We need a replacement rear muffler for a four-cylinder 1.6 family car, for independent garages to bolt on under the old car without a welder. It lies across the car behind the rear axle, with one pipe in from the front and a tailpipe at each end. Figure on 3,000 a year. It should cost us under 55 euros to make. We're an exhaust shop that welds by hand in jigs, and there's money for four drawing dies at most.

The body has a space 680 mm across the car, 320 front to back and 160 high. Taking the middle of that space as zero (x right, y rear, z up), our joint with the middle pipe is centred at -132, -437, -37. Our face there looks forwards, 30 degrees down and 12 to the left. It takes two M10 bolts 90 apart, on a line that falls 12 degrees to the right, and the middle pipe is 50 x 1.5. The rubber isolators have 10 mm eyes at -456, -98, 60; 417, 4, 60; and 413, -80, 60. The tailpipes end at -370, 343, -5 and 417, 322, -5. Keep the whole thing under 11.5 kg, because one person holds it up while fitting it. Potholes load the hangers with about 300 N in all, and the middle pipe can hang 100 N on our connection during fitting.

Gas comes in at 200 to 600 °C with pulses up to 0.3 bar, and nowhere may the way through be tighter than the middle pipe. What people hate about cheap mufflers is the drone at cruising speed, somewhere between 90 and 140 Hz, so deal with that. It has to last a two-year guarantee on salted roads and short trips, when a lot of water collects inside. It also needs approval under UN Regulation 59, with a number that stays readable.

## Design

The car fixes the flange, three isolators and two tailpipe ends. What is mine is the body and what goes on inside it. Three things can break it: 300 N on the hangers, a fitter's 100 N on the end of a long inlet pipe, and hot tubes growing inside a cooler shell.

**How much room the space gives**

A round drum is the easiest body to roll. At 160 high, with 4 mm end seams, it could be 150 inside, and even 680 long it holds only about 11.6 litres. An oval of 276 x 136, 610 long, holds 17.8 litres. I build it from four tangent arcs, noses of 55 radius and crowns of 326, so it wraps on a mandrel and has no truly flat side.

The shell is 1.0 sheet. At 1.5 it would add 683 x 604 x 0.5 mm³ of steel, or 1.6 kg, and take the 10.2 kg muffler past 11.5.

Stainless would settle the salt question, but at perhaps twice the price a kilo it works against the 55 euros. Sheet and tube are therefore DC01 steel, hot-dip aluminised (AS120), good to 600 °C. The flange is S235 plate and the rods are S355 bar, both uncoated.

**Killing the drone**

Fibre packing works mainly on higher notes and adds material, so I use chambers. Three baffles make four, which I call A to D from the left. Gas enters B, where the section grows from the pipe's 1,735 mm² to about 30,300, some seventeen times. It runs through a pass tube across C into D, turns back through a perforated baffle into C, and leaves there by two outlet tubes.

For the drone itself, a quarter-wave pipe at 107 Hz would be 480 / (4 x 107) = 1.1 m long, which does not fit. A Helmholtz resonator does. Chamber A is closed except for a tube of 32 bore, 110 long. With 3.1 litres, 804 mm² and an effective length of 132 mm, f = (480 / 2π) x √(A / VL) = 107 Hz at 300 °C. The drain notch in that baffle is a second small neck. While it is dry, I estimate the note rises to as much as 127 Hz.

The areas follow the gas. The pass tube's 47.6 bore gives 1,780 mm². The right baffle's 110 holes of 5 mm give 2,160. The two tailpipes, 39.4 in the bore, give 2,440 together. Another 36 holes in the pass tube bleed pulses into C.

**Tubes that grow**

A tube 300 K hotter than the shell and fixed at both ends would see 210,000 x 12e-6 x 300 = 756 MPa, far past yield. So each inner tube is welded to one plate only. The outlet tubes are welded in the caps' necks, the pass tube in the middle baffle and the tuning tube in the left one. The outlet and pass tubes slide in their other collars with 0.2 play.

**The long inlet pipe**

The flange hangs 303 mm in front of the place where the pipe enters, so 100 N makes 30 N·m there. A tube welded straight into 1 mm sheet would lever it. I hold a 2.5 wall stub at two places: a 2 mm saddle welded on the shell's nose, and a bracket 79 mm further in, spot welded between the left and middle baffles. The bracket then takes 30,300 / 79 = 380 N, shared by two legs. Held at both places, the stub also grows 79 x 12e-6 x 300 = 0.28 mm against the bracket when hot; the stress in the spot welds is still to be worked out. The inlet pipe slips 60 into the stub. Its own bending stress is 30,300 / 2,690 = 11 MPa.

**Hangers**

The left hook is alone on its side and takes about half of the 300 N. On the right, uneven rubber could leave one hook with the whole half, so I size every hook for 160 N. The rods are 10 mm, to suit the eyes. The left arm reaches 156 mm from its foot. Alone, it would see 160 x 156 / 98 = 254 MPa at its root. A brace leaves 70 mm free, and 114 MPa. The rear right hanger has a brace too. The front one has none and sees about 185 MPa.

Each foot lies in the corner of the cap's 10 mm recess, welded to panel and rim, so the double seam takes load off the 1.5 panel. The front hanger's foot also runs down across the panel.

**Making 3,000 a year by hand**

Welding the caps on would mean nearly 1.4 m of hand MIG on thin sheet per muffler. I roll double seams instead, 9 long and 4 proud. The shell is a laser blank, wrapped and butt welded.

Caps and baffles are drawn, with 3 mm inside radii. The outlet necks sit at mid-height, so one cap fits both ends. The middle and right baffles share a die, and the right one is perforated afterwards. That makes three drawing dies.

The pass tube is strip, punched flat, then rolled and welded. Other tubes are sawn from stock. Outlet tubes and stub are expanded after fitting, which gives their sockets 0.4 play over the pipes. Inlet pipe and tailpipes are mandrel bent, with one radius for each size: 100 and 75. Bracket, saddle, tag and flange are laser cut, and the bracket is then folded, the saddle and tag curved to fit the shell. Rods are cropped and bent. Only the stock label is bought finished.

**Assembly**

1. Build the left core: left and middle baffles with their tubes, the bracket between them, and the left outlet tube. The right core is a baffle and its outlet tube.
2. Press both into the shell from the right. The rims are 0.08 oversize, and arc spot welds from beneath lock them.
3. Flange the shell's ends, seam on the caps, then expand the outlet tubes and weld them in the necks.
4. Put the stub through into the bracket, add the saddle, expand the stub and weld. Size all three sockets again after welding.
5. In the car jig, weld on the inlet pipe with its flange, then hangers and braces, then tailpipes. The torch needs to reach the feet before the pipes are there.
6. Leak test with the drain plugged, tack on the steel number tag and stick on the label.

**Check against the brief**

- Space: met. The body is 610 x 284 x 144 over its seams, in 680 x 320 x 160.
- Mass: met, 10.2 kg of 11.5.
- Connections: met. The flange has 11 mm holes at 90, the hooks run through the isolators' eyes, and the tailpipes end at the given points.
- Hangers at 300 N: rods met for a single blow, at about 190 MPa or less against a yield of 355. Fatigue at their welds isn't shown and has to be calculated. The caps are to be tested.
- 100 N at the flange: met in the pipe, at 11 MPa against a yield of at least 140. The shell round the saddle is to be tested.
- Way through: met. The inlet pipe's own 47 bore is the tightest place, and equals the middle pipe's.
- 600 °C: to be tested. The coating is good to 600 °C, so the inner tubes have no margin in the hottest gas.
- 0.3 bar: to be tested. The baffles keep the noses from drawing in, but C leaves about 215 mm of shell between their rims. Work out its bending first.
- Drone: tuned to 107 to 127 Hz at 300 °C, inside the band. At 600 °C the note rises by about a quarter, which can take it past 140. The gas must be measured at cruising speed, and the tuning tube's length set to suit. The sound itself is to be tested.
- Two years on salt: to be tested. Water runs through notches to a 3 mm drain in C, but welding burns the coating, and rods and flange will rust on the surface. Outside, all these need a heat-resistant paint, which isn't specified yet. Inside, paint can't reach the burnt spots once the body is closed, so the salt test has to cover them.
- Regulation 59: to be tested. The tag is steel, tacked at four corners.
- Readable number: to be tested. On top of the shell the tag would be 80 - 68 - 1 = 11 mm below the floor, where nobody could read it. It therefore lies on the underside of D, facing the road, between the right baffle's spot welds and the end seam. Stones and spray reach it there, so the salt test has to cover the number too. The number isn't in the model yet; it must be stamped into the steel.
- Drawing dies: met, three of four.
- 55 euros: not costed. Material, hours and the seaming machine must be priced before release. Aluminised steel, a single-ply shell, no packing, rolled seams and shared dies serve it.

The main trade-off is volume. 17.8 litres is modest, and I expect only about 9 dB at 50 Hz. The space leaves 70 mm for a longer body, but that gives only 11% more volume and under 1 dB, costs steel and mass, and pushes the tailpipes' first bends outwards.

design.py (build123d, millimetres) builds the pieces and their assembly, and ends with product, the parts list, where each made piece names the folder of its shop programs. Its other words: bodies: what moves as one, the first standing still; joins: how the copies of a body hold; flexible: thin and springy; order: each copy with the way it comes from, and how far; stands: false if it is held, hung or bolted down; mounted: what a wall, door or bench holds; set: formed after fitting; part_of: the larger machine; in_place: wound, tied or threaded where it sits; carries: the load of its use; yearly: how many are made in a year; spec: the ratings, loads, sizes and flows of such a product.

FILE: design.py
"""Transverse rear muffler: side inlet, four chambers, three passes, a tailpipe at each end.

The gas enters the second chamber, runs through the pass tube into the fourth, turns back through the right baffle
into the third, and leaves by the two outlet tubes. The first chamber is a resonator.
"""
from math import acos, atan2, cos, degrees, radians, sin, sqrt

from build123d import *


def crown(width, height, nose_r):
    """An oval of four tangent arcs: the radius of its flat sides, and half the angle of a nose."""
    reach = width / 2 - nose_r
    radius = (reach**2 + (height / 2) ** 2 - nose_r**2) / (height - 2 * nose_r)
    return radius, degrees(atan2(radius - height / 2, reach))


# Body. Places are measured from the middle of the body.
LENGTH, WIDTH, HEIGHT, NOSE_R = 610, 276, 136, 55
NOSE_Y = WIDTH / 2 - NOSE_R
CROWN_R, NOSE_ANGLE = crown(WIDTH, HEIGHT, NOSE_R)
SHELL_T, CAP_T, BAFFLE_T = 1, 1.5, 1.2  # sheet gauges
BUTT_SEAM = 0.1  # the pass tube is rolled until its edges are this close, and welded flush
DRAIN_D, DRAIN_X = 3, 50  # condensate drain at the lowest line of the shell

# Double seams: the shell's end and the cap's rim hook into each other
SEAM_L, SEAM_H = 9, SHELL_T + 2 * CAP_T
HOOK_R, ROLL_R = (SHELL_T + CAP_T) / 2, SHELL_T + CAP_T
SEAM_CREST = ROLL_R + CAP_T / 2
HOOK_L = SEAM_L - SEAM_CREST - HOOK_R - CAP_T / 2
WRAP_L = LENGTH - 2 * SEAM_CREST

# Caps
DRAW_R, COLLAR_H = 3, 7  # inside radius of the pressings and height of their collars
RECESS = 10  # depth of the cap's panel
PANEL_X, CAP_WALL = LENGTH / 2 - RECESS, RECESS - DRAW_R - SEAM_CREST

# Fits, on the diameter
SLIP = 0.4  # play of what slips together before welding
SLIDE = 0.2  # play of a tube that slides in a collar as it grows with heat
TIGHT = 0.08  # a baffle's rim is this much larger than the shell's inside
SOCKET = 60  # each pipe (EN 10305-3, within 0.2) slips this deep into a tube whose bore a mandrel has sized

# Inlet: it leaves the front nose
INLET_X, INLET_RISE = -132, 24
INLET = Plane((INLET_X, -NOSE_Y, 0), x_dir=(1, 0, 0), z_dir=(0, -cos(radians(INLET_RISE)), sin(radians(INLET_RISE))))
INLET_D, INLET_R, INLET_KNEE = 50, 100, 122
SADDLE_W, SADDLE_H, SADDLE_CORNER = 86, 74, 4
STUB_STOCK, STUB_TOP = 55, 61
SADDLE_T, STUB_T, STUB_L, PIPE_T = 2, 2.5, 95, 1.5
STUB_D = INLET_D + SLIP + 2 * STUB_T
PORT_D = STUB_STOCK + 3  # the shell's opening under the saddle
BRACKET_D, BRACKET_T, BRACKET_Z = 80, 1.5, -25  # a ring grips the stub's inner end, so the pipe can't lever the shell
BRACKET_L, BRACKET_W, BRACKET_LEG, BRACKET_CORNER = 100, 32, 18, 3  # its ears reach from baffle to baffle
INLET_PATH = [INLET.from_local_coords((0, 0, z)) for z in (STUB_TOP - SOCKET, INLET_KNEE)] + [(-119, -374, -1), (-132, -436, -37)]
BELL_D, BELL_L, BELL_CONE = 57, 32, 7

# Flange: two-bolt exhaust face for M10 bolts and a flat gasket that covers its ears
FLANGE_T, FLANGE_D, EAR_R, BOLT_D, BOLT_PITCH = 10, 78, 13, 11, 90
FLANGE_CLOCK = -12  # its turn about the pipe, to meet the middle pipe's flange
FLANGE_LIP = 1  # the pipe ends short of the gasket face

# Baffles: three make four chambers
BAFFLE_X, RIM_H = (INLET_X - BRACKET_L / 2 - BAFFLE_T, INLET_X + BRACKET_L / 2, 145), 16
NOTCH_W, NOTCH_H = 4, 3  # lets condensate past a baffle
PERF_D, PERF_PITCH = 5, 8  # perforations
FIELD_Y, FIELD = -66, (11, 10)  # columns and rows of them in the right baffle, 1.24 times the inlet's area
FIELD_HOLES = [at.position + (FIELD_Y, 0) for at in GridLocations(PERF_PITCH, PERF_PITCH, *FIELD)]

# Inner tubes: each is welded to one plate only, and slides in the others
OUTLET_Y, TAIL_D = 77, 42.4
OUTLET_STOCK, OUTLET_T, LEFT_TUBE_L, RIGHT_TUBE_L = 45, 1.5, 260, 290  # both outlet tubes start in the third chamber
OUTLET_D = TAIL_D + SLIP + 2 * OUTLET_T
WELD_LAND = 12  # each stands this far out of its cap's neck, for two ring welds
FLARE, FLARE_L = 1, 3  # its mouth leads the tailpipe in
OUTLET_END = PANEL_X + COLLAR_H + WELD_LAND
PASS_D, PASS_T, PASS_L = 50, 1.2, 310  # the pass tube has the inlet's bore
PASS_X, PASS_Y = BAFFLE_X[1] - 10, 12
PATCH_FROM, PATCH_RINGS, PATCH_HOLES = 50, 3, 12  # its holes into the third chamber damp the drone
TUNER_D, TUNER_T, TUNER_L = 35, 1.5, 110  # neck of the resonator: 107 Hz in gas at 300 C, up to 127 Hz with a dry notch
NECK, OUTLET_COLLAR = (OUTLET_Y, OUTLET_D), (OUTLET_Y, OUTLET_D + SLIDE)
PASS_COLLAR, TUNER_COLLAR = (PASS_Y, PASS_D + SLIDE), (PASS_Y, TUNER_D + SLIP)

# Tailpipes: the corners of their centre lines
TAIL_R = 75
TAIL_DROP = 5  # they lie level, and their tips fall to shed water
TAIL_CHAMFER = 0.3  # takes the burr off the cut ends
LEFT_TAIL = [(SOCKET - OUTLET_END, OUTLET_Y, 0), (-386, OUTLET_Y, 0), (-408, 222, 0), (-370, 343, -TAIL_DROP)]
RIGHT_TAIL = [(OUTLET_END - SOCKET, OUTLET_Y, 0), (392, OUTLET_Y, 0), (425, 210, 0), (417, 322, -TAIL_DROP)]

# Hangers: 10 mm rod for the car's rubber isolators. The heights of their bends, and most of their feet
ROD_D, ROD_R, ROD_CHAMFER, ROD_Z = 10, 12, 0.5, 60
FOOT_X, FOOT_R = PANEL_X + ROD_D / 2, CROWN_R - SHELL_T - CAP_T - ROD_D / 2
TOP, BOTTOM = 1, -1


def foot(x, side, *places):
    """Points of a rod that lies on a cap and along its wall, where the double seam takes the load off the panel."""
    return [(x, y, side * (sqrt(FOOT_R**2 - y**2) - CROWN_R + HEIGHT / 2)) for y in places]


LEFT_HANGER = [*foot(-FOOT_X, TOP, -17, -57, -97), (-456, -126, ROD_Z), (-456, -77, ROD_Z), (-442, -67, 50)]
REAR_HANGER = [*foot(FOOT_X, TOP, -5, 30, 65), (399, 1, ROD_Z), (437, 7, ROD_Z), (451, -7, 52)]
FRONT_HANGER = [(FOOT_X, -97, -42), *foot(FOOT_X, TOP, -97, -65, -33), (411, -56, ROD_Z), (414, -101, ROD_Z), (414, -119, 40)]


def beside(hanger, *runs):
    """Points of a brace that lies against a hanger's arm, so far from the arm's root."""
    root, elbow = map(Vector, hanger[-4:-2])
    way = (elbow - root).normalized()
    return [root + way * run + Vector(way.Y, -way.X).normalized() * ROD_D for run in runs]


LEFT_BRACE = [*foot(-FOOT_X, BOTTOM, 8, -32, -72), *beside(LEFT_HANGER, 49, 89)]
RIGHT_BRACE = [*foot(FOOT_X, BOTTOM, -36, 4, 44), *beside(REAR_HANGER, 80, 114)]

# Number tag and stock label
TAG_L, TAG_W, TAG_CORNER, TAG_X = 106, 36, 2, 228  # on the underside, between the right baffle's spot welds and the seam
LABEL_L = 48
TAG_T, LABEL_T = 1, 0.15


def oval(grow=0, width=WIDTH, height=HEIGHT, nose_r=NOSE_R):
    """The shell's outside section, grown all round."""
    joint = Vector(width / 2 - nose_r, 0) + Vector(nose_r + grow, 0).rotate(Axis.Z, crown(width, height, nose_r)[1])
    with BuildSketch() as section:
        with BuildLine():
            ThreePointArc(joint, (0, height / 2 + grow), (-joint.X, joint.Y))
            ThreePointArc((-joint.X, joint.Y), (-width / 2 - grow, 0), -joint)
            ThreePointArc(-joint, (0, -height / 2 - grow), (joint.X, -joint.Y))
            ThreePointArc((joint.X, -joint.Y), (width / 2 + grow, 0), joint)
        make_face()
    return section.face()


def folded(start, way, folds, t):
    """The section of a folded sheet. Along its middle, a fold is a straight length or (radius, angle to the left)."""
    at, way = Vector(start), Vector(way)
    with BuildSketch() as section:
        with BuildLine():
            for fold in folds:
                leg = JernArc(at, way, *fold) if isinstance(fold, tuple) else Line(at, at + way * fold)
                at, way = leg @ 1, leg % 1
        trace(line_width=t)
    return section.face()


def rim(section):
    """A section (outward from the shell's skin, along the axis) carried round the oval."""
    with BuildPart() as ring:
        with BuildSketch(Plane.XZ.shift_origin((WIDTH / 2, 0, 0))):
            add(section)
        sweep(path=oval().outer_wire())
    return ring.part


def dish(t, folds, collars, tight=0):
    """An oval panel, its inner face on z = 0, with a rim that fits the shell and a collar for each tube (place, bore)."""
    bend = DRAW_R + t / 2
    inset = SHELL_T - tight / 2 + t + DRAW_R
    with BuildPart() as pressing:
        extrude(oval(-inset), t)
        add(rim(folded((-inset, t / 2), (1, 0), [(bend, 90), *folds], t)))
        for y, bore in collars:
            root = bore / 2 + t + DRAW_R
            with Locations((y, 0)):
                Hole(root)
            with BuildSketch(Plane.XZ):
                add(folded((y + root, t / 2), (-1, 0), [(bend, -90), COLLAR_H - DRAW_R], t))
            revolve(axis=Axis((y, 0, 0), (0, 0, 1)))
    return pressing.part


def shell_holes():
    """What the inlet port and the drain take out of the shell."""
    with BuildPart() as holes:
        with BuildSketch(Plane((-NOSE_Y, 0, INLET_X), z_dir=(INLET.z_dir.Y, INLET.z_dir.Z, 0))):
            Circle(PORT_D / 2)
        extrude(amount=STUB_TOP)
        with BuildSketch(Plane.XZ), Locations((0, DRAIN_X)):
            Circle(DRAIN_D / 2)
        extrude(amount=HEIGHT)
    return holes.part


def make_shell():
    """Along z; x is the long axis of the oval."""
    with BuildPart() as shell:
        with BuildSketch():
            add(oval())
            add(oval(-SHELL_T), mode=Mode.SUBTRACT)
        extrude(amount=WRAP_L / 2, both=True)
        add(rim(folded((-SHELL_T / 2, WRAP_L / 2), (0, 1), [(HOOK_R, -180), HOOK_L], SHELL_T)))
        add(rim(folded((-SHELL_T / 2, -WRAP_L / 2), (0, -1), [(HOOK_R, 180), HOOK_L], SHELL_T)))
        add(shell_holes(), mode=Mode.SUBTRACT)
    return shell.part


def make_end_cap():
    """Its flange is rolled over the shell's hook, down its outside and up under it."""
    seam = [(ROLL_R, -180), HOOK_L, (HOOK_R, -180), HOOK_L]
    return dish(CAP_T, [CAP_WALL, *seam], [NECK])


def baffle(collar, holes=()):
    """One collar takes an outlet tube, and this one the pass tube or the tuning tube."""
    with BuildPart() as plate:
        add(dish(BAFFLE_T, [RIM_H - DRAW_R - BAFFLE_T], [OUTLET_COLLAR, collar], TIGHT))
        with BuildSketch():
            with Locations((0, SHELL_T - HEIGHT / 2)):
                SlotOverall(2 * NOTCH_H, NOTCH_W, rotation=90)
            if holes:
                with Locations(holes):
                    Circle(PERF_D / 2)
        extrude(amount=RIM_H, mode=Mode.SUBTRACT)
    return plate.part


def make_left_baffle():
    return baffle(TUNER_COLLAR)


def make_middle_baffle():
    return baffle(PASS_COLLAR)


def make_right_baffle():
    return baffle(PASS_COLLAR, FIELD_HOLES)


def tube(d, wall, length):
    with BuildPart() as cut:
        with BuildSketch():
            Circle(d / 2)
            Circle(d / 2 - wall, mode=Mode.SUBTRACT)
        extrude(amount=length)
    return cut.part


def outlet_tube(length):
    """z = 0 is its flared outer end."""
    r, bore = OUTLET_D / 2, OUTLET_D / 2 - OUTLET_T
    with BuildPart() as expanded:
        with BuildSketch(Plane.XZ):
            Polygon((bore + FLARE, 0), (r + FLARE, 0), (r, FLARE_L), (r, length), (bore, length), (bore, FLARE_L), align=None)
        revolve(axis=Axis.Z)
    return expanded.part


def make_left_outlet_tube():
    return outlet_tube(LEFT_TUBE_L)


def make_right_outlet_tube():
    return outlet_tube(RIGHT_TUBE_L)


def make_pass_tube():
    with BuildPart() as rolled:
        add(tube(PASS_D, PASS_T, PASS_L))
        Box(PASS_D, BUTT_SEAM, PASS_L, align=(Align.MIN, Align.CENTER, Align.MIN), mode=Mode.SUBTRACT)  # welded shut
        with Locations([(0, 0, PATCH_FROM + ring * PERF_PITCH) for ring in range(PATCH_RINGS)]):
            with PolarLocations(PASS_D / 2, PATCH_HOLES, start_angle=180 / PATCH_HOLES):
                Cylinder(PERF_D / 2, 4 * PASS_T, rotation=(0, 90, 0), mode=Mode.SUBTRACT)
    return rolled.part


def make_tuning_tube():
    return tube(TUNER_D, TUNER_T, TUNER_L)


def make_inlet_stub():
    return tube(STUB_D, STUB_T, STUB_L)


def make_stub_bracket():
    """Its narrow legs meet the baffles far from their rims, where they give as it grows with heat."""
    t = BRACKET_T
    leg, corner = BRACKET_LEG - 2 * t, (1.5 * t, 90)
    with BuildPart() as bracket:
        with BuildSketch(Plane.XZ):
            add(folded(((t - BRACKET_L) / 2, BRACKET_LEG), (0, -1), [leg, corner, BRACKET_L - 4 * t, corner, leg], t))
        extrude(amount=BRACKET_W / 2, both=True)
        Cylinder(BRACKET_D / 2, t, align=(Align.CENTER, Align.CENTER, Align.MIN))
        fillet(bracket.edges().filter_by(Axis.Z).group_by(Axis.Z)[0], BRACKET_CORNER)
        fillet(bracket.edges().filter_by(Axis.X).group_by(Axis.Z)[-1], BRACKET_CORNER)
        Hole(STUB_D / 2)
    return bracket.part


def patch(outline, radius, t):
    """A plate that lies on a face curved about x; the origin is the middle of its underside."""
    with BuildLine(Plane.YZ.offset(-LENGTH / 2)) as arc:
        CenterArc((0, -radius), radius, 0, 180)
    seat = Face.extrude(arc.edge(), (LENGTH, 0, 0)) & Solid.extrude(outline.face().moved(Pos(Z=t)), (0, 0, -radius))
    with BuildPart() as plate:
        thicken(seat.face(), t, normal_override=(0, 0, 1))
    return plate.part


def make_saddle():
    with BuildSketch() as outline:
        RectangleRounded(SADDLE_W, SADDLE_H, SADDLE_CORNER)
        Circle((STUB_D + SLIP) / 2, mode=Mode.SUBTRACT)
    return patch(outline, NOSE_R, SADDLE_T)


def make_tag():
    with BuildSketch() as outline:
        RectangleRounded(TAG_L, TAG_W, TAG_CORNER)
    return patch(outline, CROWN_R, TAG_T)


def bent(corners, radius, d, wall=0, edge=0):
    """Rod or tube bent through these corners, with a chamfer on its outer edges; the first corner is the piece's origin."""
    with BuildPart() as bar:
        with BuildLine() as path:
            FilletPolyline([Vector(p) - Vector(corners[0]) for p in corners], radius=radius)
        with BuildSketch(Plane((0, 0, 0), z_dir=Vector(corners[1]) - Vector(corners[0]))):
            Circle(d / 2)
            if wall:
                Circle(d / 2 - wall, mode=Mode.SUBTRACT)
        sweep(path=path.wire())
        if edge:
            chamfer([end.outer_wire().edge() for end in bar.faces().filter_by(GeomType.PLANE)], edge)
    return bar.part


def mouth(corners):
    """The plane of a pipe's free end, z pointing out of it and x level."""
    out = Vector(corners[-1]) - Vector(corners[-2])
    return Plane(corners[-1], x_dir=(-out.Y, out.X, 0), z_dir=out)


def make_inlet_pipe():
    """Two shallow bends, and an end that is expanded tight into the flange's bore."""
    end = Plane(Pos(-INLET_PATH[0]) * mouth(INLET_PATH).location)
    r, bell, root = INLET_D / 2, BELL_D / 2, BELL_L + BELL_CONE
    wall = PIPE_T * INLET_D / BELL_D  # thinned by expanding
    with BuildPart() as pipe:
        add(bent(INLET_PATH, INLET_R, INLET_D, PIPE_T))
        with Locations(end):
            Cylinder(bell, root, align=(Align.CENTER, Align.CENTER, Align.MAX), mode=Mode.SUBTRACT)
        with BuildSketch(Plane(end.origin, x_dir=end.x_dir, z_dir=-end.y_dir)):
            Polygon((r - PIPE_T, -root), (r, -root), (bell, -BELL_L), (bell, 0), (bell - wall, 0), (bell - wall, -BELL_L), align=None)
        revolve(axis=Axis(end.origin, end.z_dir))
    return pipe.part


def make_flange():
    lean = degrees(acos((FLANGE_D / 2 - EAR_R) / (BOLT_PITCH / 2)))
    normal = Vector(1, 0).rotate(Axis.Z, lean)
    hub, ear = normal * FLANGE_D / 2, Vector(BOLT_PITCH / 2, 0) + normal * EAR_R
    with BuildPart() as flange:
        with BuildSketch():
            Polygon((0, 0), (BOLT_PITCH / 2, 0), ear, hub, align=None)
            mirror(about=Plane.XZ)
            mirror(about=Plane.YZ)
            Circle(FLANGE_D / 2)
            Circle(BELL_D / 2, mode=Mode.SUBTRACT)
            with GridLocations(BOLT_PITCH, 0, 2, 1):
                Circle(EAR_R)
                Circle(BOLT_D / 2, mode=Mode.SUBTRACT)
        extrude(amount=FLANGE_T)
    return flange.part


def make_left_tailpipe():
    return bent(LEFT_TAIL, TAIL_R, TAIL_D, PIPE_T, TAIL_CHAMFER)


def make_right_tailpipe():
    return bent(RIGHT_TAIL, TAIL_R, TAIL_D, PIPE_T, TAIL_CHAMFER)


def rod(corners):
    return bent(corners, ROD_R, ROD_D, edge=ROD_CHAMFER)


def make_left_hanger():
    return rod(LEFT_HANGER)


def make_rear_hanger():
    return rod(REAR_HANGER)


def make_front_hanger():
    return rod(FRONT_HANGER)


def make_left_brace():
    return rod(LEFT_BRACE)


def make_right_brace():
    return rod(RIGHT_BRACE)


def make_label():
    return tube(TAIL_D + 2 * LABEL_T, LABEL_T, LABEL_L)


BODY = Pos(Z=HEIGHT / 2 + SEAM_H)


def along(x, y=0, way=1):
    """Places a piece whose z runs along the body, to the right (1) or left (-1)."""
    return BODY * Plane((x, y, 0), x_dir=(0, 1, 0), z_dir=(way, 0, 0)).location


def inside(corners):
    """A point in the gas, just past a pipe's first bend."""
    return BODY.position + (Vector(corners[1]) * 2 + Vector(corners[2])) / 3


if __name__ == "__main__":
    cap = make_end_cap()
    tag_seat = Pos(X=TAG_X) * Rot(X=180) * Pos(Z=HEIGHT / 2)
    assembly = Compound(children=[
        along(0) * make_shell(),  # Shell-1
        along(CAP_T - PANEL_X, way=-1) * cap,  # End cap-1
        along(PANEL_X - CAP_T) * cap,  # End cap-2
        along(BAFFLE_X[0]) * make_left_baffle(),  # Left baffle-1
        along(BAFFLE_X[1]) * make_middle_baffle(),  # Middle baffle-1
        along(BAFFLE_X[2]) * make_right_baffle(),  # Right baffle-1
        along(-OUTLET_END, OUTLET_Y) * make_left_outlet_tube(),  # Left outlet tube-1
        along(OUTLET_END, OUTLET_Y, -1) * make_right_outlet_tube(),  # Right outlet tube-1
        along(PASS_X, PASS_Y) * make_pass_tube(),  # Pass tube-1
        along(BAFFLE_X[0] - TUNER_L / 2, PASS_Y) * make_tuning_tube(),  # Tuning tube-1
        BODY * INLET.location * Pos(Z=BRACKET_Z) * make_stub_bracket(),  # Stub bracket-1
        BODY * INLET.location * Pos(Z=NOSE_R) * make_saddle(),  # Saddle-1
        BODY * INLET.location * Pos(Z=STUB_TOP - STUB_L) * make_inlet_stub(),  # Inlet stub-1
        BODY * Pos(INLET_PATH[0]) * make_inlet_pipe(),  # Inlet pipe-1
        BODY * mouth(INLET_PATH).location * Pos(Z=FLANGE_LIP - FLANGE_T) * Rot(Z=FLANGE_CLOCK) * make_flange(),  # Flange-1
        BODY * Pos(LEFT_TAIL[0]) * make_left_tailpipe(),  # Left tailpipe-1
        BODY * Pos(RIGHT_TAIL[0]) * make_right_tailpipe(),  # Right tailpipe-1
        BODY * Pos(LEFT_HANGER[0]) * make_left_hanger(),  # Left hanger-1
        BODY * Pos(REAR_HANGER[0]) * make_rear_hanger(),  # Rear hanger-1
        BODY * Pos(FRONT_HANGER[0]) * make_front_hanger(),  # Front hanger-1
        BODY * Pos(LEFT_BRACE[0]) * make_left_brace(),  # Left brace-1
        BODY * Pos(RIGHT_BRACE[0]) * make_right_brace(),  # Right brace-1
        BODY * tag_seat * make_tag(),  # Tag-1
        BODY * mouth(LEFT_TAIL).location * Pos(Z=-LABEL_L) * make_label(),  # Label-1
    ])

COATED, COAT = "steel DC01", "hot-dip aluminised AS120"
PLATE, BAR = "mild steel S235", "structural steel S355"
BRIGHT = ["Shell", "End cap", "Left baffle", "Middle baffle", "Right baffle", "Left outlet tube", "Right outlet tube",
          "Pass tube", "Tuning tube", "Stub bracket", "Saddle", "Inlet stub", "Inlet pipe", "Left tailpipe", "Right tailpipe", "Tag"]
DARK = {"Flange": PLATE, **dict.fromkeys(["Left hanger", "Rear hanger", "Front hanger", "Left brace", "Right brace"], BAR)}
# Seamed or expanded after fitting. The flanging of the shell's ends counts as part of its seaming
SET = ["Shell", "End cap", "Left outlet tube", "Right outlet tube", "Inlet stub", "Inlet pipe"]
LEFT, RIGHT, DOWN = [-1, 0, 0], [1, 0, 0], [0, 0, -1]

product = {
    "name": "Transverse rear muffler",
    "yearly": 3000,
    "part_of": "car exhaust system",
    "stands": False,
    # The hooks hang in rubber isolators, and the flange is bolted to the car's middle pipe as well
    "mounted": ["Left hanger-1", "Rear hanger-1", "Front hanger-1"],
    "pieces": {
        # The bright finish is the stock's aluminium coat; the dark one is bare mill scale
        **{name: {"folder": name.lower().replace(" ", "_"), "material": COATED, "finish": "aluminium", "set": name in SET} for name in BRIGHT},
        **{name: {"folder": name.lower().replace(" ", "_"), "material": steel, "finish": "blackened steel"} for name, steel in DARK.items()},
        # The fitter peels the label off before the engine runs
        "Label": {"bought": "self-adhesive stock label 48 x 134", "material": "paper", "finish": "white paper", "grams": 0.7, "flexible": True},
    },
    "bodies": {"muffler": ["Shell-1"]},

    "joins": [
        ["End cap-1", "Shell-1", "crimp"], ["End cap-2", "Shell-1", "crimp"],
        # The baffles are pressed in, and then locked by arc spot welds through the shell's underside
        *[[f"{side} baffle-1", "Shell-1", how] for side in ("Left", "Middle", "Right") for how in ("press", "weld")],
        # The bracket's legs are spot welded
        ["Stub bracket-1", "Left baffle-1", "weld"], ["Stub bracket-1", "Middle baffle-1", "weld"],
        # The stub is expanded from inside until it is tight in the bracket
        ["Inlet stub-1", "Stub bracket-1", "crimp"],
        # MIG welds, gas-tight all round each tube and the saddle; their beads are not drawn
        *[["Left outlet tube-1", other, "weld"] for other in ("End cap-1", "Left tailpipe-1")],
        *[["Right outlet tube-1", other, "weld"] for other in ("End cap-2", "Right tailpipe-1")],
        ["Pass tube-1", "Middle baffle-1", "weld"], ["Tuning tube-1", "Left baffle-1", "weld"],
        ["Saddle-1", "Shell-1", "weld"], ["Inlet stub-1", "Saddle-1", "weld"],
        ["Inlet pipe-1", "Inlet stub-1", "weld"], ["Flange-1", "Inlet pipe-1", "weld"],
        # MIG welds along each foot, to the cap's panel on one side and its rim on the other, and where a brace lies against its hanger
        *[[bar, "End cap-1", "weld"] for bar in ("Left hanger-1", "Left brace-1")],
        *[[bar, "End cap-2", "weld"] for bar in ("Rear hanger-1", "Front hanger-1", "Right brace-1")],
        ["Left brace-1", "Left hanger-1", "weld"], ["Right brace-1", "Rear hanger-1", "weld"],
        # Four corner tacks
        ["Tag-1", "Shell-1", "weld"],
        ["Label-1", "Left tailpipe-1", "glue"],
    ],
    "order": [
        # Tubes enter the collars, and baffles the shell, by their rounded side
        {"group": "resonator", "steps": [{"put": ["Left baffle-1"]}, {"put": ["Tuning tube-1"], "from": LEFT, "travel": 70}]},
        {"group": "pass", "steps": [{"put": ["Middle baffle-1"]}, {"put": ["Pass tube-1"], "from": LEFT, "travel": 310}]},
        {"group": "left core", "steps": [
            {"put": ["@resonator"]},
            {"put": ["Stub bracket-1"], "from": RIGHT, "travel": 60},
            {"put": ["@pass"], "from": RIGHT, "travel": 30},
            {"put": ["Left outlet tube-1"], "from": LEFT, "travel": 190}]},
        {"group": "right core", "steps": [{"put": ["Right baffle-1"]}, {"put": ["Right outlet tube-1"], "from": LEFT, "travel": 180}]},
        {"put": ["Shell-1"]},
        {"put": ["@left core"], "from": RIGHT, "travel": 630},
        {"put": ["@right core"], "from": RIGHT, "travel": 300},
        # The shell's ends are flanged; each cap's flange seats on one, and the seamer rolls them together
        {"put": ["End cap-1"], "from": LEFT, "travel": 40},
        {"put": ["End cap-2"], "from": RIGHT, "travel": 40},
        # The stub centres the saddle. A mandrel expands the stub and both outlet tubes, and sizes the three sockets again once they are welded
        {"put": ["Inlet stub-1"], "from": INLET.z_dir, "travel": 100},
        {"put": ["Saddle-1"], "from": INLET.z_dir, "travel": 30},
        {"group": "inlet", "steps": [{"put": ["Inlet pipe-1"]}, {"put": ["Flange-1"], "from": mouth(INLET_PATH).z_dir, "travel": 30}]},
        # Pipes and hangers are set and welded in a jig that copies the car's mounting points
        {"put": ["@inlet"], "from": INLET.z_dir, "travel": 80},
        {"group": "left mount", "steps": [{"put": ["Left hanger-1"]}, {"put": ["Left brace-1"], "from": [0, 1, -1], "travel": 40}]},
        {"put": ["@left mount"], "from": LEFT, "travel": 40},
        {"group": "rear mount", "steps": [{"put": ["Rear hanger-1"]}, {"put": ["Right brace-1"], "from": [0, -1, 0], "travel": 40}]},
        {"put": ["@rear mount", "Front hanger-1"], "from": RIGHT, "travel": 40},
        # The tailpipes follow the hangers, so that the torch reaches the feet
        {"put": ["Left tailpipe-1"], "from": LEFT, "travel": 70},
        {"put": ["Right tailpipe-1"], "from": RIGHT, "travel": 70},
        {"put": ["Tag-1"], "from": DOWN, "travel": 10},
        {"put": ["Label-1"], "in_place": "wound"},
    ],
    "carries": [{"on": ["Shell-1"], "newtons": 300}],  # about three times its weight, on a rough road
    "spec": {
        "size": [915, None, None], "grams": 10200,
        "mates": [["Flange-1", f"holes {BOLT_PITCH}"]],
        "loads": [{"in": "Shell-1", "bar": 0.3}],
        # The gas, at 200 to 600 C, has the inlet's whole area at each stage; in the right baffle that is many holes, and no one bore
        "flows": [{"of": "exhaust gas", "bar": 0.3, "in": inside(INLET_PATH), "out": inside(tail)} for tail in (LEFT_TAIL, RIGHT_TAIL)],
    },
}
